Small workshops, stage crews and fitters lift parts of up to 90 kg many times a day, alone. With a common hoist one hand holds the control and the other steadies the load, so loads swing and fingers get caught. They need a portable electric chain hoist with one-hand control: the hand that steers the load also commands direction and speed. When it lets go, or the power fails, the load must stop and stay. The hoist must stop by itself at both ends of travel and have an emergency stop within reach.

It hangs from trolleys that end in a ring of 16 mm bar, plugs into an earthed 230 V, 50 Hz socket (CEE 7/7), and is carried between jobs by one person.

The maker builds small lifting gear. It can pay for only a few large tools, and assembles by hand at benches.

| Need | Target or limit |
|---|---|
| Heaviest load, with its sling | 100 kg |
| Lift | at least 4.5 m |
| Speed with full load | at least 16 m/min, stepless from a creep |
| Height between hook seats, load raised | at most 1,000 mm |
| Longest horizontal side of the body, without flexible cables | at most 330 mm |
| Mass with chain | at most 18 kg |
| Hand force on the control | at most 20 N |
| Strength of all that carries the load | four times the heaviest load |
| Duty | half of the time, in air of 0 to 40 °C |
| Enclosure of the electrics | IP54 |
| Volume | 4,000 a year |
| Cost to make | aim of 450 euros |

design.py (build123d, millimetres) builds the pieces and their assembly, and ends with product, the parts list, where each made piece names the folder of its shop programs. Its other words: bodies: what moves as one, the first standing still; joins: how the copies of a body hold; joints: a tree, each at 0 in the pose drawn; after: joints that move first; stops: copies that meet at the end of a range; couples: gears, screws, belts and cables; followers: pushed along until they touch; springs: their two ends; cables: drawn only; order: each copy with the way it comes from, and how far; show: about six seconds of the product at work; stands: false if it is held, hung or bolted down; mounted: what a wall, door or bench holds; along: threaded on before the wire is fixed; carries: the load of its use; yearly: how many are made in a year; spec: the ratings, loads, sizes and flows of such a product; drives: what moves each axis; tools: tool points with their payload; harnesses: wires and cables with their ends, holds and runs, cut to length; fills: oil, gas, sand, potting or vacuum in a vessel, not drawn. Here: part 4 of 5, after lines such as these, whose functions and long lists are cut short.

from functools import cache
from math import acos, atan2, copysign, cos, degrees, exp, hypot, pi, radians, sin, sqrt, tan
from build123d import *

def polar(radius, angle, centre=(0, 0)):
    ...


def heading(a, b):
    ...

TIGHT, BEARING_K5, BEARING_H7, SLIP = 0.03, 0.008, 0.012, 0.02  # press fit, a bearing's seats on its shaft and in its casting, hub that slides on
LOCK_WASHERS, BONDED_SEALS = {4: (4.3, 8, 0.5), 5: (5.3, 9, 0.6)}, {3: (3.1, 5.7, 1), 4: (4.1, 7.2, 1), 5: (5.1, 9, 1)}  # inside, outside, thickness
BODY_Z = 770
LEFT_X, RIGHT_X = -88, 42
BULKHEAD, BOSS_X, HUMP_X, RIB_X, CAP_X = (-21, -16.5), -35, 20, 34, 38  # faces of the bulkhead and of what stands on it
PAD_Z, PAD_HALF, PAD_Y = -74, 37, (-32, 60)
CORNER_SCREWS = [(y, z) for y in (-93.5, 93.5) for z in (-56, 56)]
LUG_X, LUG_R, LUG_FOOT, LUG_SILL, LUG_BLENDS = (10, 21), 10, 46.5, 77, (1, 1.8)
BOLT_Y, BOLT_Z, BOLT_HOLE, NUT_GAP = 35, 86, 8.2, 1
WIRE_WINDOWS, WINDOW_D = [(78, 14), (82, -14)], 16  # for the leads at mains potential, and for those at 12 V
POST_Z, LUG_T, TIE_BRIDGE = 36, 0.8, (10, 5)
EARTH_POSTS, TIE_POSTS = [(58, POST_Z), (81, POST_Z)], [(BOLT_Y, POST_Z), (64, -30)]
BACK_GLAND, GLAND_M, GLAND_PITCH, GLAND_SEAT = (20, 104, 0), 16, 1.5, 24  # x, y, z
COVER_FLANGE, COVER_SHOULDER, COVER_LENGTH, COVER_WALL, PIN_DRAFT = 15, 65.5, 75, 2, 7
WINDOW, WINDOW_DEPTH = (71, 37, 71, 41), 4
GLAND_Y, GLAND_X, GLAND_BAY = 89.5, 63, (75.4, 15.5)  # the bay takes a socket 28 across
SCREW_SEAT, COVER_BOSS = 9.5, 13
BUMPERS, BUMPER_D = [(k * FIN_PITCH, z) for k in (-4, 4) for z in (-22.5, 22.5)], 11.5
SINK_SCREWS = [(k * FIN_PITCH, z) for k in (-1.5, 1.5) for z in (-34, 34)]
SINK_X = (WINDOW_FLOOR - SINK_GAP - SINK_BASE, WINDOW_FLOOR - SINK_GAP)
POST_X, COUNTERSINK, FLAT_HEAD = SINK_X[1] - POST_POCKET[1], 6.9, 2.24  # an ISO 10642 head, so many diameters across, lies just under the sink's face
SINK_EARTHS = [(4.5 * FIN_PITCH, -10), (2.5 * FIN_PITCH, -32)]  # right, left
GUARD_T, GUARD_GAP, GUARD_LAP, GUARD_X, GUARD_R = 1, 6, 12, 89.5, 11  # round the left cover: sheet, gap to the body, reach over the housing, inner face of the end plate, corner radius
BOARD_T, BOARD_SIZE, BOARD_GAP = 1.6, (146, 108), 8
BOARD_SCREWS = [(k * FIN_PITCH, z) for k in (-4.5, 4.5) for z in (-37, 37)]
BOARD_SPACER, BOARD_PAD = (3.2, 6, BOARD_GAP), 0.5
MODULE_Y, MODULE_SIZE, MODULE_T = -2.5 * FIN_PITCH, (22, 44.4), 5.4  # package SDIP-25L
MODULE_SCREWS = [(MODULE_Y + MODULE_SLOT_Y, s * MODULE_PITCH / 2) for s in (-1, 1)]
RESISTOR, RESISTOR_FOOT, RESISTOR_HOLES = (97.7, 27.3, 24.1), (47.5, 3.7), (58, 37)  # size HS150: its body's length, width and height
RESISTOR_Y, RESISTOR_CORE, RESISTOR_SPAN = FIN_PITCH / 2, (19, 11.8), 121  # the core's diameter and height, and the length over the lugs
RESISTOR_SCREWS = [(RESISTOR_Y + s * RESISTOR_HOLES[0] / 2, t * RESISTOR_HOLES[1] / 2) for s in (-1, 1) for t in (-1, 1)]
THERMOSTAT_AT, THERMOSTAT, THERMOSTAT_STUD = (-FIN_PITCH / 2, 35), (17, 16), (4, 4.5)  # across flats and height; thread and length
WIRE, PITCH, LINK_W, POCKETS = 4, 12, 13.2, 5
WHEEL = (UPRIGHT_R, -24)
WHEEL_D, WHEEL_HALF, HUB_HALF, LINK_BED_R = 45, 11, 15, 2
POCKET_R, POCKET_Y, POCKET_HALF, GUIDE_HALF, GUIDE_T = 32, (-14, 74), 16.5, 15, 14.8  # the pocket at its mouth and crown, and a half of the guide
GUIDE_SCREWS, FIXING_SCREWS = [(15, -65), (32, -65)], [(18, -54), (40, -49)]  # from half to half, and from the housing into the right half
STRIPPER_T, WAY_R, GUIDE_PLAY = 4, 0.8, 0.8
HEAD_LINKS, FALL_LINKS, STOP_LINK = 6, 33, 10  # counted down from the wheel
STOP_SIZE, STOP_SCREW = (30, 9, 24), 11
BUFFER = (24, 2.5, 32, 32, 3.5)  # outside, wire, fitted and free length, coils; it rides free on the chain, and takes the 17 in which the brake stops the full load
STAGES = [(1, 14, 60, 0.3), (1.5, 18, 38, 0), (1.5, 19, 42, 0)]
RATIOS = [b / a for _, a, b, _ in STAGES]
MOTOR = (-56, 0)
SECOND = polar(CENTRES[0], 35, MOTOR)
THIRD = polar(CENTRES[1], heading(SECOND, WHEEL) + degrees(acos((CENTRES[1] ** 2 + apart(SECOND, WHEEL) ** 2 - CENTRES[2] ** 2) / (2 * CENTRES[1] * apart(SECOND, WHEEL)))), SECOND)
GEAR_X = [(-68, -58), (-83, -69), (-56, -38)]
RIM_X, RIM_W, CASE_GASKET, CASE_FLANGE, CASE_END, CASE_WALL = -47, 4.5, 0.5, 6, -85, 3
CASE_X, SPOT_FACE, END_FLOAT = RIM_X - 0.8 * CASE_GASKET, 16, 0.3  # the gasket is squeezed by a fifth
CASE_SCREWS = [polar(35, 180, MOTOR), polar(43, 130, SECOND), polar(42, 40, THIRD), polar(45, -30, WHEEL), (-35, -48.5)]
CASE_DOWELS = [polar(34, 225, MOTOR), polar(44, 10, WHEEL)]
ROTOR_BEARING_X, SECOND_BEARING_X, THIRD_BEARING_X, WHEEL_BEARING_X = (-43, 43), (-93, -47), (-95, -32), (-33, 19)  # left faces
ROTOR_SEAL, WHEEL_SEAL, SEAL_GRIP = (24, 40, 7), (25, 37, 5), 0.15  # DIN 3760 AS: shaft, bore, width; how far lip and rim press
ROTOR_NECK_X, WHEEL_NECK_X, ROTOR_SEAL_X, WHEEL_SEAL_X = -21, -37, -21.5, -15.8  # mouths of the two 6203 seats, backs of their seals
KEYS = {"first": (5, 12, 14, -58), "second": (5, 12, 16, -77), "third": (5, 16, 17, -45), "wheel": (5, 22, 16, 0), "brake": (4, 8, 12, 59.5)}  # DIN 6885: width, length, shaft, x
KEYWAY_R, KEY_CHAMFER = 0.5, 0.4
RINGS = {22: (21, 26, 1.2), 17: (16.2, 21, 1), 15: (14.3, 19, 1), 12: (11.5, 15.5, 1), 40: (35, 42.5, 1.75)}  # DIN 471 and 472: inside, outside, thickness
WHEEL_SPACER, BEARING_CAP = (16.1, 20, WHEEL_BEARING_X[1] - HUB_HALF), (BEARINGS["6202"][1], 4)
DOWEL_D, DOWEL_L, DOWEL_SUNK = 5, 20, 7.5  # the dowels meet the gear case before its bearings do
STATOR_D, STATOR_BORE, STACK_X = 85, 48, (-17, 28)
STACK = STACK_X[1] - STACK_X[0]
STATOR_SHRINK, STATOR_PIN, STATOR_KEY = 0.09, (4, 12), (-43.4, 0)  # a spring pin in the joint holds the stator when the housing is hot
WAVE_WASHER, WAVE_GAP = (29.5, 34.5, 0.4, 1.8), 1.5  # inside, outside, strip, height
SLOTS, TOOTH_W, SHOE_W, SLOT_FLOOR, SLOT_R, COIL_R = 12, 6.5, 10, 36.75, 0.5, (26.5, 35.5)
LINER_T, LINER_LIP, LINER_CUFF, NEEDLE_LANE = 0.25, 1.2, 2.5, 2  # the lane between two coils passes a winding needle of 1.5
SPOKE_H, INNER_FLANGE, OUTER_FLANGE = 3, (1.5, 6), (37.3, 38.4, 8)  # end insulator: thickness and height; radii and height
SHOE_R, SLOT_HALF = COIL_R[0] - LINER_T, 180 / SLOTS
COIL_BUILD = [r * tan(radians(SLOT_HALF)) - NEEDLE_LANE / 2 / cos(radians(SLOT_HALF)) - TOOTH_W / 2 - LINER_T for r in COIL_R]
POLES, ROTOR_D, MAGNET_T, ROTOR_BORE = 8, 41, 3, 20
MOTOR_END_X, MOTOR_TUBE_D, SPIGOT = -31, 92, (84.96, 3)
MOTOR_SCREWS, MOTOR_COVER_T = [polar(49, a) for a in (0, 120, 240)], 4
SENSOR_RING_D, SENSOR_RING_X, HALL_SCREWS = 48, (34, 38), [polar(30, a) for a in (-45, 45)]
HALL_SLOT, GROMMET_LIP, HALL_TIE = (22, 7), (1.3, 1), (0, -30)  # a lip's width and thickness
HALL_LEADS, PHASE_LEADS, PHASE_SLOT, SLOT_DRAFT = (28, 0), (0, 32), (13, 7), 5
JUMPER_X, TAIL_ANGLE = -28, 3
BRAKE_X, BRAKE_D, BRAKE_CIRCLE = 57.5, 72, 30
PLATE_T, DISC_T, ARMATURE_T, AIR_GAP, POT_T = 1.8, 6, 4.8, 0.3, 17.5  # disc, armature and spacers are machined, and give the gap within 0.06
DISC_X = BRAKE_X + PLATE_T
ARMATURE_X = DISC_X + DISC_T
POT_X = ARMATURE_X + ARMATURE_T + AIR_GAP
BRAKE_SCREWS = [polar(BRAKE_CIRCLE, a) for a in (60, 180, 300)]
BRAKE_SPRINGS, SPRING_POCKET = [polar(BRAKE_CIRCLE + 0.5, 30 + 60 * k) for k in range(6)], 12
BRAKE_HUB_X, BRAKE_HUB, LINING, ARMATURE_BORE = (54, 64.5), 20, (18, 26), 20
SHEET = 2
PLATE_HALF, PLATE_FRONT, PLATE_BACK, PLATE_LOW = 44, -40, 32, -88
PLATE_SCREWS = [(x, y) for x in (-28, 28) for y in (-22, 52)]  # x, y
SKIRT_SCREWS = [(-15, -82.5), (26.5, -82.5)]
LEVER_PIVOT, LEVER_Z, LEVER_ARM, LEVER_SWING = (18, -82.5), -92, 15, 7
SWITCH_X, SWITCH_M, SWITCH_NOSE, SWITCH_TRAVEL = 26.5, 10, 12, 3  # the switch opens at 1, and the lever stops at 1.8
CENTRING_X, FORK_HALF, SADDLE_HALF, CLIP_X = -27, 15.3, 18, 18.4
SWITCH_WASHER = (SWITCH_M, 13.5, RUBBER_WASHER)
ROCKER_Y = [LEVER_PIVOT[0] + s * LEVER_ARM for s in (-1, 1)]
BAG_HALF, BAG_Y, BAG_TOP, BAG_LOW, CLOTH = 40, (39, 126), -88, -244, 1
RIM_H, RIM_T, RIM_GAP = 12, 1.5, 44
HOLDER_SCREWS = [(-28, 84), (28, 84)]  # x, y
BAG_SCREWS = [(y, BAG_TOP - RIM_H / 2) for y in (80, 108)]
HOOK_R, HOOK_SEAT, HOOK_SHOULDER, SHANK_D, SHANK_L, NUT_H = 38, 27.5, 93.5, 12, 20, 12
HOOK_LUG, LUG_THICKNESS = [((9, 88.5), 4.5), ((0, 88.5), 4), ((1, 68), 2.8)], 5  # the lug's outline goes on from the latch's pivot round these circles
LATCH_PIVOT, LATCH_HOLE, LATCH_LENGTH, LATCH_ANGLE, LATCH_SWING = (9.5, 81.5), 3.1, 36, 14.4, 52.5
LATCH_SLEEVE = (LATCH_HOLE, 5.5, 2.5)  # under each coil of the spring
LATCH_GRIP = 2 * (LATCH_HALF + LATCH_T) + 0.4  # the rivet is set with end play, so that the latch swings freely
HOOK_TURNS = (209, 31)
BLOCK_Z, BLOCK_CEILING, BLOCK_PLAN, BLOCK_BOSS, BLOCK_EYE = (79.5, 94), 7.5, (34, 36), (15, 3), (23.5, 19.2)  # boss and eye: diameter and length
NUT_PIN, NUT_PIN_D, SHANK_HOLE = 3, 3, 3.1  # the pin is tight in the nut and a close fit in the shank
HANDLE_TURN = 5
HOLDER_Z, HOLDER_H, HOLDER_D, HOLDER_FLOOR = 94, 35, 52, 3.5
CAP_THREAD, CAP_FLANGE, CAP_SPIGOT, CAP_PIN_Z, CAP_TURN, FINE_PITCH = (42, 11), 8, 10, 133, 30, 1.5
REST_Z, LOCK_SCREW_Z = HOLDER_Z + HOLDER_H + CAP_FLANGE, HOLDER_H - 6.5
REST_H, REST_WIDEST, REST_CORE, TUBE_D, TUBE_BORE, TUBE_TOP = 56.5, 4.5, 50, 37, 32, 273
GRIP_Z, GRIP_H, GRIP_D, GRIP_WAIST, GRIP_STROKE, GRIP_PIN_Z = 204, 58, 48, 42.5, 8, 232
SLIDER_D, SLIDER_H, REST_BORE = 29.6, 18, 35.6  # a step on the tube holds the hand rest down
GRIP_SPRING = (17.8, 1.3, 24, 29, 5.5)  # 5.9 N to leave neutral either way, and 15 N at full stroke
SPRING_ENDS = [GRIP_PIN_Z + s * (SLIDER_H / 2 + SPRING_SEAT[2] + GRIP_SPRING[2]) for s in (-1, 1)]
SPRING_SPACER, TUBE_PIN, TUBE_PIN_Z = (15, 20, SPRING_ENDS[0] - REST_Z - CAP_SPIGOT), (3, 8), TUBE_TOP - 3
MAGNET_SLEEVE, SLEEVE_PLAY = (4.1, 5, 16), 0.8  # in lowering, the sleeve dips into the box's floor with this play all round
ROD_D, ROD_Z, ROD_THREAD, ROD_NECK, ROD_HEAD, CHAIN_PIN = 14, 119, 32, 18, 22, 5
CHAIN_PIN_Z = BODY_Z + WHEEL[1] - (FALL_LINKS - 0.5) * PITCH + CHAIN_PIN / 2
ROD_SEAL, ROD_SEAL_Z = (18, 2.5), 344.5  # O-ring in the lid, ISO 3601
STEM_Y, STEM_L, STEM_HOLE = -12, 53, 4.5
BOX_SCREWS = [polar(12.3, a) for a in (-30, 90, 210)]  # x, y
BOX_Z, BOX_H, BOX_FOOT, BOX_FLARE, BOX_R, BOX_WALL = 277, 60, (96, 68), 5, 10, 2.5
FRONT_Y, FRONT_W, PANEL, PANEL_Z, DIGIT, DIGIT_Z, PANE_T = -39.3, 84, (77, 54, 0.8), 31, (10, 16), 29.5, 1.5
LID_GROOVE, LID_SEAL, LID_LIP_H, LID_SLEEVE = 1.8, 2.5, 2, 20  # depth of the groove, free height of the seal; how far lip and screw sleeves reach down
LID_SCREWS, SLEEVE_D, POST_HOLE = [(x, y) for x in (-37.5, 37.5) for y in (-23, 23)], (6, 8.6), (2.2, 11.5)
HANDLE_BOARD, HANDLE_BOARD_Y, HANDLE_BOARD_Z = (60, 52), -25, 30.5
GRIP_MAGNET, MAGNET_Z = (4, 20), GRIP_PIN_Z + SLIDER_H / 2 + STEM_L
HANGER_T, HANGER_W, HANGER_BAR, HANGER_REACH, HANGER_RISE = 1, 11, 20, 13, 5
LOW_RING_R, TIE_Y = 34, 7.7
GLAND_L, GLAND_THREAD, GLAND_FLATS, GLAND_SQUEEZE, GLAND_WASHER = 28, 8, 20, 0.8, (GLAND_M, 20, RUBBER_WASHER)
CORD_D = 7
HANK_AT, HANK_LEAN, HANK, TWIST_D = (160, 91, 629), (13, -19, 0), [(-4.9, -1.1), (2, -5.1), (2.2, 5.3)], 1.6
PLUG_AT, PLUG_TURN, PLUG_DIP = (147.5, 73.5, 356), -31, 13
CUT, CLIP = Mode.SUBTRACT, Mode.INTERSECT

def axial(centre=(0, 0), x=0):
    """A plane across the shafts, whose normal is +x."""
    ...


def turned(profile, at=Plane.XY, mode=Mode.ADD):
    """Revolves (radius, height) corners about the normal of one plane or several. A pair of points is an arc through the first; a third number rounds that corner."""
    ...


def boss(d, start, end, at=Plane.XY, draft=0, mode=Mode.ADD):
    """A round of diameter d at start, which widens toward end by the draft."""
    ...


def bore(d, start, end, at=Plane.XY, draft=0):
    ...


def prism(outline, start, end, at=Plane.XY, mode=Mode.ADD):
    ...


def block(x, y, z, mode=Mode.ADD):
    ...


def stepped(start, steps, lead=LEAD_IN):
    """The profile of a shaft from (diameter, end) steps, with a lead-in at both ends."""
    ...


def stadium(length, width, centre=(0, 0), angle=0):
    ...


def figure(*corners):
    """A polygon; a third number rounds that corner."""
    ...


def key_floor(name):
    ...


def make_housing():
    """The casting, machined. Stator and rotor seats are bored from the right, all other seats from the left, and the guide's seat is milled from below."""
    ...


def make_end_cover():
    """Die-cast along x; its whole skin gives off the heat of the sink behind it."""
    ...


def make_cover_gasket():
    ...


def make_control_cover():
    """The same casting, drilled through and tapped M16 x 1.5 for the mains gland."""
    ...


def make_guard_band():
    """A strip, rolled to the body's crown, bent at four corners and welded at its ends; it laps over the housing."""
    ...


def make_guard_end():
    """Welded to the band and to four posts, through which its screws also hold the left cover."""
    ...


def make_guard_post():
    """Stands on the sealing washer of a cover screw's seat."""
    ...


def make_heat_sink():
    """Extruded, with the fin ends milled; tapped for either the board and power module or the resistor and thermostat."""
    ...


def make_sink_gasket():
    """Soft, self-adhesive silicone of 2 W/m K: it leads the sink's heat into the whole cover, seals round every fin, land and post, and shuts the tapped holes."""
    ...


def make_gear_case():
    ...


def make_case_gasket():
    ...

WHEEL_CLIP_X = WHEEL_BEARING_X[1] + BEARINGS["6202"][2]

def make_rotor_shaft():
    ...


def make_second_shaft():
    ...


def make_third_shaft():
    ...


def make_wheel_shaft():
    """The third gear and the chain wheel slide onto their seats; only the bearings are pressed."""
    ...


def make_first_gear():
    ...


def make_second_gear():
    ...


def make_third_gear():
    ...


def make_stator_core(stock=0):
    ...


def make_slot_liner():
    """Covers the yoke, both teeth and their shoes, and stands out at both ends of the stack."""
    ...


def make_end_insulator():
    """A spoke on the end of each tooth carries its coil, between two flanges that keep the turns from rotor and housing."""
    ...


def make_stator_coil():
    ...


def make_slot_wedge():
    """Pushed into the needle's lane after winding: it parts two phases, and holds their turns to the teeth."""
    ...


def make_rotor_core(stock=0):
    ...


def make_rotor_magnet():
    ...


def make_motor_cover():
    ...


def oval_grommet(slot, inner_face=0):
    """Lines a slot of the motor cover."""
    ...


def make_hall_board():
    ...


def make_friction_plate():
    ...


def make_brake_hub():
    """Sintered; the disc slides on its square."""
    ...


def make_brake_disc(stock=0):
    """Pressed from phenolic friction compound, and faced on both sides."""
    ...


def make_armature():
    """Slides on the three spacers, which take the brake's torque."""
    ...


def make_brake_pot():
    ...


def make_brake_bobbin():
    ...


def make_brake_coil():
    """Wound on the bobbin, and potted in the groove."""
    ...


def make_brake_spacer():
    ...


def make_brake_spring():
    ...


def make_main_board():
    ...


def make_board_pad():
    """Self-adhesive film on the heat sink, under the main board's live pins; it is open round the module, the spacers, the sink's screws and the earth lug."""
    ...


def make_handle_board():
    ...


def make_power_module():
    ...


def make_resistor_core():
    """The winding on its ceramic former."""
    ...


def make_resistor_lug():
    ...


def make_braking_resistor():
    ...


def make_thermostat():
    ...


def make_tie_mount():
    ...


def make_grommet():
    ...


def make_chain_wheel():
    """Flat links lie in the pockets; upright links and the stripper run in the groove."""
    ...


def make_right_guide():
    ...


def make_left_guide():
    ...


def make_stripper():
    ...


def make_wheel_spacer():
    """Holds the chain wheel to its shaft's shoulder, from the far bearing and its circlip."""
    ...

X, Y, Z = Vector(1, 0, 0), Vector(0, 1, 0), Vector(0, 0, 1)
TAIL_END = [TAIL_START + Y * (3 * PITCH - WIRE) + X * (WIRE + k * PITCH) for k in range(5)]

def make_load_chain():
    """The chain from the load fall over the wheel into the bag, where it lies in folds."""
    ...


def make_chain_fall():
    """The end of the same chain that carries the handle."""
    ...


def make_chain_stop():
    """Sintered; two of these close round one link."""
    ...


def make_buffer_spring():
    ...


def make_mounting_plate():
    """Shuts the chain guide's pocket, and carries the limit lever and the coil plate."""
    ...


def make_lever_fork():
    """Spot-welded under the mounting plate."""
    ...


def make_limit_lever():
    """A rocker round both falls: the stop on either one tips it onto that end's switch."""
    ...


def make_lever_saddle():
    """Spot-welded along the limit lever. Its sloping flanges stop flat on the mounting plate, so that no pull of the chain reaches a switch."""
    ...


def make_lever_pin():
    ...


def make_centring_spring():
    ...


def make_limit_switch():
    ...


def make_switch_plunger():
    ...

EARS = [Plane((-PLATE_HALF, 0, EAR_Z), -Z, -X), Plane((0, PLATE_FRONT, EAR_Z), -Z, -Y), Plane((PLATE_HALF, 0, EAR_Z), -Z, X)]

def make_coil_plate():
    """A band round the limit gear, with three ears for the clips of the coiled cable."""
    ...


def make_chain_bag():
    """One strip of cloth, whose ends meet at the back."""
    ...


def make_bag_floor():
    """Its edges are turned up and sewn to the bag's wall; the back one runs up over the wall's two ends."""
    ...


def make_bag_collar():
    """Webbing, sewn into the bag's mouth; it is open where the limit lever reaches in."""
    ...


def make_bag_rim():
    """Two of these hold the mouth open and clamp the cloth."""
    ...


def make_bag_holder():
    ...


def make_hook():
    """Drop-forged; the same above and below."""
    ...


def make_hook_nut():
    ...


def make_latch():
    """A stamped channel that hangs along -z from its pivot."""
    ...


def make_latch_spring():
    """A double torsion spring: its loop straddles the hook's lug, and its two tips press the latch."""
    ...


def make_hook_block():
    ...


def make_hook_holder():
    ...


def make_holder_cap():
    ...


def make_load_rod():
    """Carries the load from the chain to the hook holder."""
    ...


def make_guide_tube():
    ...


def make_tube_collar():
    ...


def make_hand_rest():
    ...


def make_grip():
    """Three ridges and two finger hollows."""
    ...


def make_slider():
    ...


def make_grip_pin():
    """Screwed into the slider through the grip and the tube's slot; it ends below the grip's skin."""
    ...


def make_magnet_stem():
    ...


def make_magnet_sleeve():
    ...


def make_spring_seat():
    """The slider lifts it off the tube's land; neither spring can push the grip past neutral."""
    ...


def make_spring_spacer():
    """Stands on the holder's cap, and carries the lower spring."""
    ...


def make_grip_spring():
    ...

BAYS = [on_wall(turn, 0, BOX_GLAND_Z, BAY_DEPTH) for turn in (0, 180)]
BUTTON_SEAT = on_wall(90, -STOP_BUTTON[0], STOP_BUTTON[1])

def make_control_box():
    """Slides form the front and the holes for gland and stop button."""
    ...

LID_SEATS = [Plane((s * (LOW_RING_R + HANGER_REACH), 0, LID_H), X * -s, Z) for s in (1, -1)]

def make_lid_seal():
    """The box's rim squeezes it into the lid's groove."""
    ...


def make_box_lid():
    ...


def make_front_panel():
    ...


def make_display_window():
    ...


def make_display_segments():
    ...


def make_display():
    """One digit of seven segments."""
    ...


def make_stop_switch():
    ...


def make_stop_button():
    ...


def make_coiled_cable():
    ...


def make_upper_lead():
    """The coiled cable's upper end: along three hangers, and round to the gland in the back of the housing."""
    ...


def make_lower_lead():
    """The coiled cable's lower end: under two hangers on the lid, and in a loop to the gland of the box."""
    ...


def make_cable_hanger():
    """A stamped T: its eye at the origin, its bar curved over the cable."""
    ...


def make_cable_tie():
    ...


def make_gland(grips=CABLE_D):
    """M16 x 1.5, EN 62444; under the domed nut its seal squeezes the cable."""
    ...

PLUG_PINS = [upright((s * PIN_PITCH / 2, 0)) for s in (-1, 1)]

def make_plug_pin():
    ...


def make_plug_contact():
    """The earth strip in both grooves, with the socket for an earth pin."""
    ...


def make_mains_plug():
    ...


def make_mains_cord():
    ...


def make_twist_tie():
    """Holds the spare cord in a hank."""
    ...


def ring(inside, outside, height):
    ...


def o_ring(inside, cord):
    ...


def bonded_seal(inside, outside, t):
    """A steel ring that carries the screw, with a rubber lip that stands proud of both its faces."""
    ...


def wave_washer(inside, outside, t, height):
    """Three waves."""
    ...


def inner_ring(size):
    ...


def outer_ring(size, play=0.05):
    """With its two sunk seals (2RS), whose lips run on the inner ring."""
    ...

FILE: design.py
def shaft_seal(shaft, outside, width):
    """Its back and dust lip lie at z = 0; its main lip faces the grease."""
    r, rim, web = shaft / 2, outside / 2 + SEAL_GRIP, 1.3
    with BuildPart() as part:
        turned([(r, 0), (rim, 0), (rim, width - 1), (rim - 0.5, width), (rim - web, width), (rim - web, web, 0.5), (r + 2, web, 0.5), (r + 2, width - 0.5),
                (r + 0.8, width - 0.5), (r - SEAL_GRIP, width - 1.5), (r - SEAL_GRIP, width - 2), (r + 0.7, web), (r, 0.4)])
    return part.part


def sealing_cap(outside, width):
    """Its back lies at z = 0."""
    rim, web = outside / 2 + SEAL_GRIP, 1.3
    with BuildPart() as part:
        turned([(0, 0), (rim, 0), (rim, width - 1), (rim - 0.5, width), (rim - web, width), (rim - web, web, 0.5), (0, web)])
    return part.part


def circlip(inside, outside, t):
    with BuildPart() as part:
        add(ring(inside, outside, t))
        block((-outside, 0), (-1.2, 1.2), (0, t), CUT)
    return part.part


def key(name):
    width, length, _, _ = KEYS[name]
    with BuildPart() as part:
        prism(stadium(length, width, angle=90), 0, width, Plane.YZ)
        chamfer(part.edges().filter_by(Plane.YZ), KEY_CHAMFER)
    return part.part


def dowel(d, length):
    with BuildPart() as part:
        turned(stepped(0, [(d, length)], d / 10))
    return part.part


def spring_pin(d, length):
    """ISO 8752, as it sits in its hole."""
    with BuildPart() as part:
        add(dowel(d + 2 * TIGHT, length))
        bore(0.6 * d, 0, length)
        block((0, d), (-0.1, 0.1), (0, length), CUT)
    return part.part


@cache
def hexagon(flats, height):
    corner = flats / sqrt(3)
    with BuildPart() as part:
        with BuildSketch():
            RegularPolygon(corner, 6)
        extrude(amount=height)
        turned([(0, 0), (flats / 2 - 0.1, 0), (corner + 0.1, flats / 16), (corner + 0.1, height - flats / 16), (flats / 2 - 0.1, height), (0, height)], mode=CLIP)
    return part.part


def nut(d, flats, height, collar=0):
    with BuildPart() as part:
        add(hexagon(flats, height))
        if collar:
            boss(0.8 * flats, height + collar, height, draft=20)
        bore(d, 0, height + collar)
    return part.part


def socket(flats, top, depth):
    with BuildSketch() as outline:
        RegularPolygon(flats / 2, 6, major_radius=False)
    prism(outline.sketch, top - depth, top, mode=CUT)


@cache
def cap_screw(d, length):
    """ISO 4762."""
    head, flats = {4: (7, 3), 5: (8.5, 4), 8: (13, 6)}[d]
    with BuildPart() as part:
        turned(stepped(-length, [(d, 0), (head, d)], d / 10))
        socket(flats, d, 0.55 * d)
    return part.part


def button_screw(d, length):
    """ISO 7380."""
    r, high = 0.95 * d, 0.55 * d
    with BuildPart() as part:
        turned([(0, -length), (0.4 * d, -length), (d / 2, d / 10 - length), (d / 2, 0), (r, 0), (r, 0.15 * high), ((0.74 * r, 0.68 * high), (0.4 * r, high)), (0, high)])
        socket(0.6 * d, high, 0.4 * d)
    return part.part


def countersunk_screw(d, length):
    """ISO 10642; its origin lies in the head's face."""
    with BuildPart() as part:
        turned([(0, -length), (0.4 * d, -length), (d / 2, d / 10 - length), (d / 2, (1 - FLAT_HEAD) * d / 2), (FLAT_HEAD * d / 2, 0), (0, 0)])
        socket(2 * d / 3, 0, 0.4 * d)
    return part.part


@cache
def pan_screw(d, length):
    """ISO 7045, or a tapping screw with its point."""
    head, high, point = {3: (5.6, 2.4, 0.4), 4: (8, 3.1, 0.5), 5: (9.5, 3.7, 0.6), 2.9: (5.5, 2.4, 2.3), 3.9: (7.4, 3.2, 3.1)}[d]
    with BuildPart() as part:
        turned([(0, -length), (d / 2 - min(point, 0.4 * d), -length), (d / 2, point - length), (d / 2, 0), (head / 2, 0), (head / 2, 0.45 * high), ((0.43 * head, 0.78 * high), (0.3 * head, high)), (0, high)])
        for side in (Plane.XZ, Plane.YZ):
            prism(figure((-0.28 * head, high), (-0.08 * head, 0.35 * high), (0.08 * head, 0.35 * high), (0.28 * head, high)), -d / 9, d / 9, side, CUT)
    return part.part


def set_screw(d, length):
    """ISO 4026."""
    with BuildPart() as part:
        turned(stepped(-length, [(d, 0)], 0.45))
        socket(d / 2, 0, d / 2)
    return part.part


def rivet(d, grip):
    r, h = 0.875 * d, 0.6 * d
    with BuildPart() as part:
        turned([(0, h), ((0.55 * r, 0.77 * h), (r, 0)), (d / 2, 0), (d / 2, -grip), (r, -grip), ((0.55 * r, -grip - 0.77 * h), (0, -grip - h))])
    return part.part


# Places

def facing(at, way, across=None):
    """Origin at a point, z along a way."""
    return Plane(origin=at, x_dir=across, z_dir=way).location


def meshing(stage, wheel_at, wheel_turn, pinion_at):
    """The turn of a pinion at which its teeth lie in the gaps of its wheel."""
    line = heading(wheel_at, pinion_at)
    return line + 180 + 180 / STAGES[stage][1] - (wheel_turn - line) * RATIOS[stage]


def point(place, *at):
    return [round(v, 3) for v in (place * Pos(*at or (0, 0, 0))).position]


def way(place, direction=Z):
    return [round(v, 6) for v in (place * Pos(direction)).position - place.position]


def up(z):
    return Pos(0, 0, z)


FLIP = Rot(180, 0, 0)
BODY = up(BODY_Z)
THIRD_TURN = meshing(2, WHEEL, 0, THIRD)
SECOND_TURN = meshing(1, THIRD, THIRD_TURN, SECOND)
ROTOR_TURN = meshing(0, SECOND, SECOND_TURN, MOTOR)
ACROSS = BODY * axial().location
ON_MOTOR, ON_WHEEL = ACROSS * Pos(*MOTOR), ACROSS * Pos(*WHEEL)
ON_ROTOR, ON_SECOND, ON_THIRD = ON_MOTOR * Rot(0, 0, ROTOR_TURN), ACROSS * Pos(*SECOND) * Rot(0, 0, SECOND_TURN), ACROSS * Pos(*THIRD) * Rot(0, 0, THIRD_TURN)
KEY_AT = {name: Pos(key_floor(name), 0, KEYS[name][3]) for name in KEYS}
COVERS = [BODY * Pos(RIGHT_X, 0, 0), BODY * Pos(LEFT_X, 0, 0) * Rot(0, 180, 0)]
IN_COVER = [cover * axial().location for cover in COVERS]
SINKS = [place * up(SINK_X[0]) for place in IN_COVER]
ON_RESISTOR, ON_THERMOSTAT = SINKS[1] * FLIP * Pos(RESISTOR_Y, 0), SINKS[1] * Pos(*THERMOSTAT_AT) * FLIP
RESISTOR_LUGS = [ON_RESISTOR * Rot(0, 0, turn) for turn in (0, 180)]
EARTH_STUDS = [*(ACROSS * Pos(*at, HUMP_X) for at in EARTH_POSTS), ACROSS * Pos(*EARTH_POSTS[1], BOSS_X) * FLIP, *(sink * Pos(*at) * FLIP for sink, at in zip(SINKS, SINK_EARTHS))]
TIE_MOUNTS = [ACROSS * Pos(*at, HUMP_X) * Rot(0, 0, turn) for at, turn in zip(TIE_POSTS, (-90, 90))] + [ON_MOTOR * Pos(*HALL_TIE, RIGHT_X + MOTOR_COVER_T) * Rot(0, 0, -90)]
SWITCHES = [BODY * Pos(SWITCH_X, y, PAD_Z) * FLIP for y in ROCKER_Y]
STOPS = [BODY * up(WHEEL[1] - STOP_LINK * PITCH) * Rot(0, 0, 90), BODY * facing(TAIL_END[-1], -X, -Z)]
STOP_HALVES = [stop * Rot(0, 0, a) * Rot(90, 0, 0) for stop in STOPS for a in (0, 180)]

COVER_SEATS = [place * Pos(*at, SCREW_SEAT) for place in IN_COVER for at in CORNER_SCREWS]
FIXING_SEATS = [ACROSS * Pos(*at, HUMP_X) for at in FIXING_SCREWS]
SINK_SEATS = [place * Pos(*at, COVER_LENGTH - WINDOW_DEPTH) for place in IN_COVER for at in SINK_SCREWS]
MOTOR_SEATS = [ON_MOTOR * Pos(*at, RIGHT_X + MOTOR_COVER_T) for at in MOTOR_SCREWS]
BRAKE_SEATS = [ON_MOTOR * Pos(*at, POT_X + POT_T) for at in BRAKE_SCREWS]
FLANGE_SEATS = [ACROSS * Pos(*at, CASE_X - CASE_FLANGE) * FLIP for at in CASE_SCREWS]
PLATE_SEATS = [BODY * Pos(*at, PAD_Z - SHEET) * FLIP for at in PLATE_SCREWS + HOLDER_SCREWS]
STOP_SEATS = [half * Pos(STOP_SCREW, 0, STOP_SIZE[1]) for half in STOP_HALVES]
SKIRT_SEATS = [BODY * facing((s * PLATE_HALF, *at), X * s, Y) for s in (1, -1) for at in SKIRT_SCREWS]
HANDLE = Rot(0, 0, HANDLE_TURN)
ON_BOX, ON_LID = HANDLE * up(BOX_Z), HANDLE * up(BOX_Z + BOX_H)
WELL_SEATS = [ON_LID * Pos(*at, BOX_WALL - LID_SLEEVE) for at in LID_SCREWS]
ON_FRONT = ON_BOX * facing((0, 0, DIGIT_Z), -Y, X)
ON_DISPLAY, ON_BUTTON = ON_FRONT * up(BOARD_T - HANDLE_BOARD_Y), ON_BOX * BUTTON_SEAT.location
ON_HANDLE_BOARD = ON_BOX * facing((0, HANDLE_BOARD_Y - BOARD_T, HANDLE_BOARD_Z), Y, X)
HOOKS = [BODY * up(BLOCK_Z[1] + 0.5 + HOOK_SHOULDER) * Rot(0, 0, HOOK_TURNS[0]) * FLIP, Rot(0, 0, HOOK_TURNS[1])]
LATCHES = [hook * Pos(LATCH_PIVOT[0], 0, LATCH_PIVOT[1]) * Rot(0, -LATCH_ANGLE, 0) for hook in HOOKS]
GLANDS = [COVERS[0] * facing((GLAND_X, GLAND_Y, 0), X, Z), BODY * facing(BACK_GLAND, Y, Z), ON_BOX * BAYS[0].location]
HANGERS = [BODY * ear.location for ear in EARS] + [ON_LID * seat.location for seat in LID_SEATS]
PLUG = Pos(*PLUG_AT) * Rot(0, 0, PLUG_TURN) * Rot(90 + PLUG_DIP, 0, 0)


def copies(part, places):
    return [place * part for place in places]


def over(washer, seats):
    return [seat * up(washer[2]) for seat in seats]


if __name__ == "__main__":
    teeth = [ON_MOTOR * up(STACK_X[0]) * Rot(0, 0, k * 360 / SLOTS) for k in range(SLOTS)]
    slots = [tooth * Rot(0, 0, SLOT_HALF) for tooth in teeth]
    seats = {"6203": [ON_ROTOR * up(ROTOR_BEARING_X[0]), ON_WHEEL * up(WHEEL_BEARING_X[0])], "6202": [ON_ROTOR * up(ROTOR_BEARING_X[1]), ON_WHEEL * up(WHEEL_BEARING_X[1])],
             "6201": [ON_THIRD * up(x) for x in THIRD_BEARING_X], "6000": [ON_SECOND * up(x) for x in SECOND_BEARING_X]}
    nut_z = HOOK_SHOULDER + SHANK_L - NUT_H
    assembly = Compound(children=[
        BODY * make_housing(),  # Housing-1
        COVERS[0] * make_control_cover(),  # Control cover-1
        COVERS[1] * make_end_cover(),  # End cover-1
        *copies(make_cover_gasket(), IN_COVER),  # Cover gasket
        *copies(bonded_seal(*BONDED_SEALS[5]), COVER_SEATS + FIXING_SEATS),  # Sealing washer
        *copies(cap_screw(5, 20), over(BONDED_SEALS[5], COVER_SEATS[:4])),  # Cover screw
        COVERS[1] * make_guard_band(),  # Guard band-1
        COVERS[1] * make_guard_end(),  # Guard end-1
        *copies(make_guard_post(), over(BONDED_SEALS[5], COVER_SEATS[4:])),  # Guard post
        *copies(cap_screw(5, 100), [IN_COVER[1] * Pos(*at, GUARD_X + GUARD_T) for at in CORNER_SCREWS]),  # Guard screw
        *copies(make_heat_sink(), SINKS),  # Heat sink
        *copies(make_sink_gasket(), [place * up(SINK_X[1]) for place in IN_COVER]),  # Sink gasket
        *copies(bonded_seal(*BONDED_SEALS[4]), SINK_SEATS),  # Sink washer
        *copies(pan_screw(4, 10), over(BONDED_SEALS[4], SINK_SEATS)),  # Sink screw
        *copies(countersunk_screw(3, 8), [sink * Pos(*at, (COUNTERSINK - 3 * FLAT_HEAD) / 2) * FLIP for sink in SINKS for at in BUMPERS]),  # Post screw
        SINKS[0] * FLIP * up(BOARD_GAP) * make_main_board(),  # Main board-1
        SINKS[0] * FLIP * make_board_pad(),  # Board pad-1
        *copies(ring(*BOARD_SPACER), [SINKS[0] * FLIP * Pos(*at) for at in BOARD_SCREWS]),  # Board spacer
        *copies(pan_screw(3, 14), [SINKS[0] * FLIP * Pos(*at, BOARD_GAP + BOARD_T) for at in BOARD_SCREWS]),  # Board screw
        SINKS[0] * FLIP * Pos(MODULE_Y, 0) * make_power_module(),  # Power module-1
        *copies(pan_screw(3, 10), [SINKS[0] * FLIP * Pos(*at, MODULE_T) for at in MODULE_SCREWS]),  # Module screw
        ON_RESISTOR * make_braking_resistor(),  # Braking resistor-1
        ON_RESISTOR * make_resistor_core(),  # Resistor core-1
        *copies(make_resistor_lug(), RESISTOR_LUGS),  # Resistor lug
        *copies(pan_screw(4, 8), [SINKS[1] * FLIP * Pos(*at, RESISTOR_FOOT[1]) for at in RESISTOR_SCREWS]),  # Resistor screw
        ON_THERMOSTAT * make_thermostat(),  # Thermostat-1
        *copies(ring(*LOCK_WASHERS[4]), [stud * up(LUG_T) for stud in EARTH_STUDS] + BRAKE_SEATS + STOP_SEATS),  # Lock washer
        *copies(pan_screw(4, 6), [stud * up(LUG_T + LOCK_WASHERS[4][2]) for stud in EARTH_STUDS]),  # Earth screw
        *copies(make_tie_mount(), TIE_MOUNTS),  # Tie mount
        *copies(pan_screw(4, 8), [mount * up(2) for mount in TIE_MOUNTS]),  # Mount screw
        *copies(make_grommet(), [ACROSS * Pos(*at) for at in WIRE_WINDOWS]),  # Grommet
        *copies(make_gland(), GLANDS[1:]),  # Gland
        GLANDS[0] * make_gland(CORD_D),  # Mains gland-1
        *copies(ring(*GLAND_WASHER), GLANDS),  # Gland washer
        Pos() * make_mains_cord(),  # Mains cord-1
        PLUG * make_mains_plug(),  # Mains plug-1
        *copies(make_plug_pin(), [PLUG * at.location for at in PLUG_PINS]),  # Plug pin
        PLUG * make_plug_contact(),  # Plug contact-1
        Pos(*HANK_AT) * Rot(*HANK_LEAN) * make_twist_tie(),  # Twist tie-1

        teeth[0] * make_stator_core(),  # Stator core-1
        ON_MOTOR * Pos(*STATOR_KEY, STACK_X[1]) * Rot(0, 180, 0) * spring_pin(*STATOR_PIN),  # Stator pin-1
        *copies(make_slot_liner(), slots),  # Slot liner
        *copies(make_end_insulator(), [teeth[0] * FLIP, teeth[0] * up(STACK)]),  # End insulator
        *copies(make_stator_coil(), teeth),  # Stator coil
        *copies(make_slot_wedge(), [slot * Plane.XZ.offset(-NEEDLE_LANE / 2).location for slot in slots]),  # Slot wedge
        ON_ROTOR * make_rotor_shaft(),  # Rotor shaft-1
        ON_ROTOR * up(STACK_X[0]) * make_rotor_core(),  # Rotor core-1
        *copies(make_rotor_magnet(), [ON_ROTOR * up(STACK_X[0]) * Rot(0, 0, k * 360 / POLES) for k in range(POLES)]),  # Rotor magnet
        ON_ROTOR * up(SENSOR_RING_X[0]) * ring(18.05, SENSOR_RING_D, SENSOR_RING_X[1] - SENSOR_RING_X[0]),  # Sensor ring-1
        *copies(circlip(*RINGS[40]), [ON_MOTOR * up(MOTOR_END_X), ON_WHEEL * up(WHEEL_BEARING_X[0] - RINGS[40][2])]),  # Stop ring
        ON_MOTOR * up(ROTOR_SEAL_X) * FLIP * shaft_seal(*ROTOR_SEAL),  # Rotor seal-1
        ON_WHEEL * up(WHEEL_SEAL_X) * FLIP * shaft_seal(*WHEEL_SEAL),  # Wheel seal-1
        ON_MOTOR * up(BRAKE_HUB_X[0]) * wave_washer(*WAVE_WASHER),  # Wave washer-1
        ON_MOTOR * up(RIGHT_X) * make_motor_cover(),  # Motor cover-1
        ON_MOTOR * Pos(*PHASE_LEADS, RIGHT_X) * oval_grommet(PHASE_SLOT),  # Lead grommet-1
        ON_MOTOR * Pos(*HALL_LEADS, RIGHT_X) * Rot(0, 0, 90) * oval_grommet(HALL_SLOT, GROMMET_LIP[1]),  # Hall grommet-1
        *copies(ring(*LOCK_WASHERS[5]), MOTOR_SEATS + FLANGE_SEATS + PLATE_SEATS),  # Safety washer
        *copies(button_screw(5, 16), over(LOCK_WASHERS[5], MOTOR_SEATS)),  # Motor screw
        ON_MOTOR * up(RIGHT_X) * FLIP * make_hall_board(),  # Hall board-1
        *copies(pan_screw(3, 6), [ON_MOTOR * Pos(*at, RIGHT_X - BOARD_T) * FLIP for at in HALL_SCREWS]),  # Hall screw

        ON_MOTOR * up(BRAKE_X) * make_friction_plate(),  # Friction plate-1
        ON_ROTOR * make_brake_hub(),  # Brake hub-1
        ON_ROTOR * KEY_AT["brake"] * key("brake"),  # Brake key-1
        ON_ROTOR * up(BRAKE_HUB_X[1]) * circlip(*RINGS[12]),  # Hub circlip-1
        ON_ROTOR * up(DISC_X) * make_brake_disc(),  # Brake disc-1
        ON_MOTOR * up(ARMATURE_X) * make_armature(),  # Armature-1
        ON_MOTOR * up(POT_X) * make_brake_pot(),  # Brake pot-1
        ON_MOTOR * up(POT_X) * make_brake_bobbin(),  # Brake bobbin-1
        ON_MOTOR * up(POT_X) * make_brake_coil(),  # Brake coil-1
        *copies(make_brake_spacer(), [ON_MOTOR * Pos(*at, DISC_X) for at in BRAKE_SCREWS]),  # Brake spacer
        *copies(make_brake_spring(), [ON_MOTOR * Pos(*at, POT_X - AIR_GAP) for at in BRAKE_SPRINGS]),  # Brake spring
        *copies(cap_screw(4, 40), over(LOCK_WASHERS[4], BRAKE_SEATS)),  # Brake screw

        ON_SECOND * make_second_shaft(),  # Second shaft-1
        ON_SECOND * make_first_gear(),  # First gear-1
        ON_THIRD * make_third_shaft(),  # Third shaft-1
        ON_THIRD * make_second_gear(),  # Second gear-1
        ON_WHEEL * make_wheel_shaft(),  # Wheel shaft-1
        ON_WHEEL * make_third_gear(),  # Third gear-1
        ON_WHEEL * KEY_AT["third"] * key("third"),  # Gear key-1
        *copies(key("first"), [ON_SECOND * KEY_AT["first"], ON_THIRD * KEY_AT["second"]]),  # Short key
        ON_WHEEL * KEY_AT["wheel"] * key("wheel"),  # Wheel key-1
        ON_WHEEL * up(GEAR_X[2][0] - RINGS[17][2]) * circlip(*RINGS[17]),  # Gear circlip-1
        ON_WHEEL * up(HUB_HALF) * make_wheel_spacer(),  # Wheel spacer-1
        ON_WHEEL * up(WHEEL_CLIP_X) * circlip(*RINGS[15]),  # Wheel circlip-1
        ON_WHEEL * up(CAP_X) * FLIP * sealing_cap(*BEARING_CAP),  # Bearing cap-1
        *copies(inner_ring("6203"), seats["6203"]),  # Bearing 6203 inner
        *copies(outer_ring("6203"), seats["6203"]),  # Bearing 6203 outer
        *copies(inner_ring("6202"), seats["6202"]),  # Bearing 6202 inner
        *copies(outer_ring("6202"), seats["6202"]),  # Bearing 6202 outer
        *copies(inner_ring("6201"), seats["6201"]),  # Bearing 6201 inner
        *copies(outer_ring("6201"), seats["6201"]),  # Bearing 6201 outer
        *copies(inner_ring("6000"), seats["6000"]),  # Bearing 6000 inner
        *copies(outer_ring("6000"), seats["6000"]),  # Bearing 6000 outer
        BODY * make_gear_case(),  # Gear case-1
        ACROSS * up(RIM_X - CASE_GASKET) * make_case_gasket(),  # Case gasket-1
        *copies(dowel(DOWEL_D, DOWEL_L), [ACROSS * Pos(*at, RIM_X + DOWEL_SUNK - DOWEL_L) for at in CASE_DOWELS]),  # Case dowel
        *copies(cap_screw(5, 16), over(LOCK_WASHERS[5], FLANGE_SEATS)),  # Case screw

        ON_WHEEL * make_chain_wheel(),  # Chain wheel-1
        BODY * make_left_guide(),  # Left guide-1
        BODY * make_right_guide(),  # Right guide-1
        ACROSS * up(-STRIPPER_T / 2) * make_stripper(),  # Stripper-1
        *copies(cap_screw(5, 20), [ACROSS * Pos(*at, GUIDE_HALF - 6) for at in GUIDE_SCREWS]),  # Guide screw
        *copies(cap_screw(5, 12), over(BONDED_SEALS[5], FIXING_SEATS)),  # Fixing screw
        BODY * make_load_chain(),  # Load chain-1
        BODY * make_chain_fall(),  # Chain fall-1
        *copies(make_chain_stop(), STOP_HALVES),  # Chain stop
        *copies(cap_screw(4, 16), over(LOCK_WASHERS[4], STOP_SEATS)),  # Stop screw
        *copies(make_buffer_spring(), [stop * Pos(sag, 0, STOP_SIZE[2] / 2) for stop, sag in zip(STOPS, (0, (BUFFER[0] - LINK_W) / 2 - BUFFER[1]))]),  # Buffer spring

        BODY * make_mounting_plate(),  # Mounting plate-1
        *copies(cap_screw(5, 10), over(LOCK_WASHERS[5], PLATE_SEATS)),  # Plate screw
        BODY * make_lever_fork(),  # Lever fork-1
        BODY * make_limit_lever(),  # Limit lever-1
        BODY * make_lever_saddle(),  # Lever saddle-1
        ACROSS * Pos(*LEVER_PIVOT) * make_lever_pin(),  # Lever pin-1
        *copies(circlip(3.2, 7, 0.6), [ACROSS * Pos(*LEVER_PIVOT, x) for x in (-CLIP_X - 0.6, CLIP_X)]),  # Pin clip
        *copies(make_centring_spring(), [BODY * Pos(CENTRING_X, y, LEVER_Z + SHEET) for y in ROCKER_Y]),  # Centring spring
        *copies(rivet(3, SHEET), [BODY * Pos(CENTRING_X, y, LEVER_Z + SHEET) for y in ROCKER_Y]),  # Spring rivet
        *copies(make_limit_switch(), SWITCHES),  # Limit switch
        *copies(ring(*SWITCH_WASHER), SWITCHES),  # Switch washer
        *copies(make_switch_plunger(), SWITCHES),  # Switch plunger
        BODY * make_coil_plate(),  # Coil plate-1
        *copies(pan_screw(4, 10), SKIRT_SEATS),  # Skirt screw
        *copies(nut(4, 7, 3.2, 1.8), [seat * up(-2 * SHEET) * FLIP for seat in SKIRT_SEATS]),  # Skirt nut
        *copies(make_cable_hanger(), HANGERS),  # Cable hanger
        *copies(make_cable_tie(), [hanger * Pos(0, y) for hanger in HANGERS for y in (-TIE_Y, TIE_Y)]),  # Cable tie
        *copies(pan_screw(5, 12), [hanger * up(HANGER_T) for hanger in HANGERS[:3]]),  # Ear screw
        *copies(nut(5, 8, 4.7, 1.5), [hanger * up(-SHEET) * FLIP * Rot(0, 0, 30) for hanger in HANGERS[:3]]),  # Ear nut
        Pos() * make_coiled_cable(),  # Coiled cable-1
        Pos() * make_upper_lead(),  # Upper lead-1
        Pos() * make_lower_lead(),  # Lower lead-1
        BODY * make_bag_holder(),  # Bag holder-1
        BODY * make_chain_bag(),  # Chain bag-1
        BODY * make_bag_floor(),  # Bag floor-1
        BODY * make_bag_collar(),  # Bag collar-1
        *copies(make_bag_rim(), [BODY * up(BAG_TOP - RIM_H / 2) * Rot(0, turn, 0) for turn in (0, 180)]),  # Bag rim
        *copies(pan_screw(4, 12), [BODY * facing((s * (BAG_HALF - CLOTH - RIM_T), *at), X * -s) for s in (1, -1) for at in BAG_SCREWS]),  # Bag screw
        *copies(nut(4, 7, 3.2, 1.8), [BODY * facing((s * (BAG_HALF + SHEET), *at), X * s) for s in (1, -1) for at in BAG_SCREWS]),  # Bag nut

        BODY * make_hook_block(),  # Hook block-1
        *copies(cap_screw(8, 60), [BODY * facing((-LUG_X[1] - NUT_GAP / 2, y, BOLT_Z), -X) for y in (-BOLT_Y, BOLT_Y)]),  # Suspension bolt
        *copies(nut(8, 13, 6.8, 2.4), [BODY * facing((LUG_X[1] + NUT_GAP / 2, y, BOLT_Z), X, Z) for y in (-BOLT_Y, BOLT_Y)]),  # Suspension nut
        *copies(make_hook(), HOOKS),  # Hook
        *copies(make_hook_nut(), [hook * up(nut_z) for hook in HOOKS]),  # Hook nut
        *copies(spring_pin(3, 18), [hook * facing((0, -9, nut_z + NUT_H - NUT_PIN), Y) for hook in HOOKS]),  # Nut pin
        *copies(make_latch(), LATCHES),  # Latch
        *copies(make_latch_spring(), LATCHES),  # Latch spring
        *copies(ring(*LATCH_SLEEVE), [latch * facing(Y * s * LUG_THICKNESS / 2, Y * s) for latch in LATCHES for s in (1, -1)]),  # Latch sleeve
        *copies(rivet(3, LATCH_GRIP), [latch * facing((0, LATCH_GRIP / 2, 0), Y) for latch in LATCHES]),  # Latch rivet

        HOOKS[1] * up(HOLDER_Z) * make_hook_holder(),  # Hook holder-1
        up(HOLDER_Z + HOLDER_FLOOR) * ring(12.3, 26, 1),  # Thrust washer-1
        up(HOLDER_Z + HOLDER_FLOOR + 1) * ring(12.05, 25.8, 3),  # Thrust cage-1
        up(HOLDER_Z + HOLDER_H) * Rot(0, 0, CAP_TURN) * make_holder_cap(),  # Holder cap-1
        HOOKS[1] * facing((0, CAP_THREAD[0] / 2 + 4, HOLDER_Z + LOCK_SCREW_Z), Y) * set_screw(4, 4),  # Set screw-1
        up(ROD_Z) * make_load_rod(),  # Load rod-1
        up(ROD_SEAL_Z) * o_ring(*ROD_SEAL),  # Rod seal-1
        Rot(0, 0, CAP_TURN) * facing((-25, 0, CAP_PIN_Z), X) * spring_pin(4, 50),  # Cap pin-1
        facing((-10, 0, CHAIN_PIN_Z), X) * dowel(CHAIN_PIN - SLIP, 20),  # Chain pin-1
        up(CHAIN_PIN_Z - RINGS[22][2] / 2) * Rot(0, 0, -90) * circlip(*RINGS[22]),  # Pin circlip-1
        HANDLE * up(REST_Z) * make_guide_tube(),  # Guide tube-1
        HANDLE * up(REST_Z) * make_hand_rest(),  # Hand rest-1
        HANDLE * up(TUBE_TOP) * make_tube_collar(),  # Tube collar-1
        HANDLE * facing((0.2 - TUBE_D / 2, 0, TUBE_PIN_Z), X, Z) * spring_pin(*TUBE_PIN),  # Tube pin-1
        up(REST_Z + CAP_SPIGOT) * make_spring_spacer(),  # Spring spacer-1
        *copies(make_spring_seat(), [HANDLE * up(GRIP_PIN_Z) * Rot(0, turn, 0) * up(SLIDER_H / 2) for turn in (180, 0)]),  # Spring seat
        *copies(make_grip_spring(), [up(SPRING_ENDS[0]), up(SPRING_ENDS[1] - GRIP_SPRING[2])]),  # Grip spring
        HANDLE * up(GRIP_Z) * make_grip(),  # Grip-1
        HANDLE * up(GRIP_PIN_Z) * make_slider(),  # Slider-1
        HANDLE * facing((0, SLIDER_D / 2, GRIP_PIN_Z), Y) * make_grip_pin(),  # Grip pin-1
        HANDLE * Pos(0, STEM_Y, GRIP_PIN_Z + SLIDER_H / 2) * make_magnet_stem(),  # Magnet stem-1
        HANDLE * Pos(0, STEM_Y, MAGNET_Z) * dowel(*GRIP_MAGNET),  # Grip magnet-1
        HANDLE * Pos(0, STEM_Y, MAGNET_Z - MAGNET_SLEEVE[2] / 2) * make_magnet_sleeve(),  # Magnet sleeve-1
        ON_BOX * make_control_box(),  # Control box-1
        *copies(pan_screw(3, 10), [ON_BOX * Pos(*at, BOX_WALL) for at in BOX_SCREWS]),  # Box screw
        ON_LID * make_box_lid(),  # Box lid-1
        ON_LID * make_lid_seal(),  # Lid seal-1
        *copies(bonded_seal(*BONDED_SEALS[3]), WELL_SEATS),  # Lid washer
        *copies(pan_screw(2.9, 13), over(BONDED_SEALS[3], WELL_SEATS)),  # Lid screw
        *copies(pan_screw(3.9, 9.5), [hanger * up(HANGER_T) for hanger in HANGERS[3:]]),  # Hanger screw
        ON_FRONT * up(-FRONT_Y - PANEL[2]) * make_front_panel(),  # Front panel-1
        ON_FRONT * up(-FRONT_Y - PANEL[2] - PANE_T) * make_display_window(),  # Display window-1
        ON_HANDLE_BOARD * make_handle_board(),  # Handle board-1
        ON_DISPLAY * make_display(),  # Display-1
        ON_DISPLAY * make_display_segments(),  # Display segments-1
        ON_BUTTON * ring(*GLAND_WASHER),  # Button washer-1
        ON_BUTTON * make_stop_switch(),  # Stop switch-1
        ON_BUTTON * make_stop_button(),  # Stop button-1
        ON_BUTTON * up(-BOX_WALL) * FLIP * nut(16, 19, 3),  # Switch nut-1
        GLANDS[2] * up(-BOX_WALL) * FLIP * nut(GLAND_M, GLAND_FLATS + 2, 5),  # Gland nut-1
    ])


def numbers(name, last, first=1):
    return [f"{name}-{k}" for k in range(first, last + 1)]


def bearing(size, k):
    return [f"Bearing {size} inner-{k}", f"Bearing {size} outer-{k}"]


def put(what, side=None, travel=40, **how):
    return {"put": [what] if isinstance(what, str) else what, **({"from": list(side), "travel": travel} if side else {}), **how}


def group(name, *steps):
    return {"group": name, "steps": list(steps)}

def hinge(name, place, on="frame", axis=Z, **more):
    return {"name": name, "type": "hinge", "on": on, "moves": name, "at": point(place), "axis": way(place, axis), **more}


def slide(name, place, stroke, on="frame", axis=Z, **more):
    return {**hinge(name, place, on, axis), "type": "slide", "range": stroke, **more}


def latched_hook(k):
    hook, latch = HOOKS[k - 1], LATCHES[k - 1]
    return group(f"hook {k}", put(f"Hook-{k}"), put(f"Latch spring-{k}", way(hook, X)), put(f"Latch sleeve-{2 * k - 1}", way(hook, Y)), put(f"Latch sleeve-{2 * k}", way(hook, -Y)),
                 put(f"Latch-{k}", turn={"at": point(latch), "axis": way(latch, Y), "angle": 15}, path=[way(hook, X * 7), way(hook, X * 25 + Z * 35)]), put(f"Latch rivet-{k}", way(hook, Y)))


def wire_end(on, by, place, at=(), out=Z, **more):
    return {"on": on, "by": by, "at": point(place, *at), "along" if by == "strip" else "out": way(place, out), **more}


def header(ref, board="Main board-1", **more):
    return {"board": board, "ref": ref, **more}


def stripped(cord, gland):
    return wire_end(cord, "strip", gland, (0, 0, -GLAND_THREAD - 0.5), -Z)


def earth_lug(k, on, angle):
    return wire_end(on, "ring M4", EARTH_STUDS[k], out=Vector(polar(1, angle)), row=way(EARTH_STUDS[k]))


def tied(k, bundle):
    return {"tie": {"tie": f"Tie mount-{k + 1}", "at": point(TIE_MOUNTS[k], TIE_BRIDGE[0] - 0.5, 0, TIE_BRIDGE[1] + bundle / 2), "along": way(TIE_MOUNTS[k], Y)}}


def glued(*at, name="dab", on="Housing-1", along=X):
    """A dab of silicone, as a rule on the housing's back wall."""
    return {name: {"by": "glue", "on": on, "at": point(BODY, *at), "along": list(along)}}


def through_wall(k):
    return {"wall": {"by": f"Grommet-{k + 1}", "at": point(BODY, sum(BULKHEAD) / 2, *WIRE_WINDOWS[k]), "along": [1, 0, 0]}}


def resistor_lug(k):
    return wire_end(f"Resistor lug-{k + 1}", "solder", RESISTOR_LUGS[k], (RESISTOR_SPAN / 2 - 2.5, 0, RESISTOR_CORE[1] + 0.5))


def laid(*stations, place=BODY, **how):
    return {"via": [point(place, *station) if isinstance(station, tuple) else station for station in stations], **how}


def cores(size, amps, *rows):
    """Wires from end a to end b, pin by pin, from rows of net and colour, and the pin of b if that differs."""
    return [[net, f"a.{k + 1}", f"b.{pin[0] if pin else k + 1}", f"{size} {colour}", amps] for k, (net, colour, *pin) in enumerate(row.split() for row in rows)]


def harness(name, after, a, b, wires, *runs, **more):
    return {"name": name, "after": after, "ends": {"a": a, "b": b, **more.pop("ends", {})}, "runs": list(runs), "wires": wires, **more}


def coil_tail(tooth, radius, side, end=0):
    """Where a coil's wire comes out, to one side of its tooth's middle, at the stator's left (0) or right (1) end."""
    out, build = 2 * end - 1, COIL_BUILD[0] + (COIL_BUILD[1] - COIL_BUILD[0]) * (radius - COIL_R[0]) / (COIL_R[1] - COIL_R[0])
    return wire_end(f"Stator coil-{tooth % SLOTS + 1}", "lead", ON_MOTOR, (*polar(radius, tooth * 360 / SLOTS + side * TAIL_ANGLE), STACK_X[end] + out * (SPOKE_H + build)), Z * out)


def jumper(net, tooth, radius, colour):
    """From one coil's end, along the end winding, to the start of its phase's next coil."""
    arc = [(*polar(radius, (tooth + k / 2) * 360 / SLOTS), JUMPER_X) for k in range(1, 6)]
    return harness(f"Jumper {net}", "Stator coil-12", coil_tail(tooth, radius, 1), coil_tail(tooth + 3, radius, -1), cores("AWG22 PTFE 600 V", 1.5, f"{net} {colour}"),
                   laid("a", round(pi / 2 * radius + 2.5), *arc, "b", place=ON_MOTOR))


CASTING, GEAR_STEEL, ALLOY, MILD, PRESSING, TURNING, PLASTIC = "aluminium A380", "case-hardening steel 16MnCr5", "alloy steel 42CrMo4", "mild steel S235", "steel DC01", "free-cutting steel 11SMnPb30", "ABS V0"
BLUE, BLACK_PAINT, BLACK, YELLOW, HOOK_GREY, DARK = "#1c2fa6 paint", "#141414 paint", "#141414 plastic", "#f5b216 plastic", "#2b2b2e paint", "blackened steel"
MADE = {
    "Housing": ("aluminium A356", BLUE), "Control cover": (CASTING, BLACK_PAINT), "End cover": (CASTING, BLACK_PAINT), "Heat sink": ("aluminium 6063-T6", "aluminium"),
    "Cover gasket": ("foam", "black rubber"),  # closed-cell EPDM sponge
    "Sink gasket": ("silicone", "black rubber"),  # filled with alumina to conduct heat
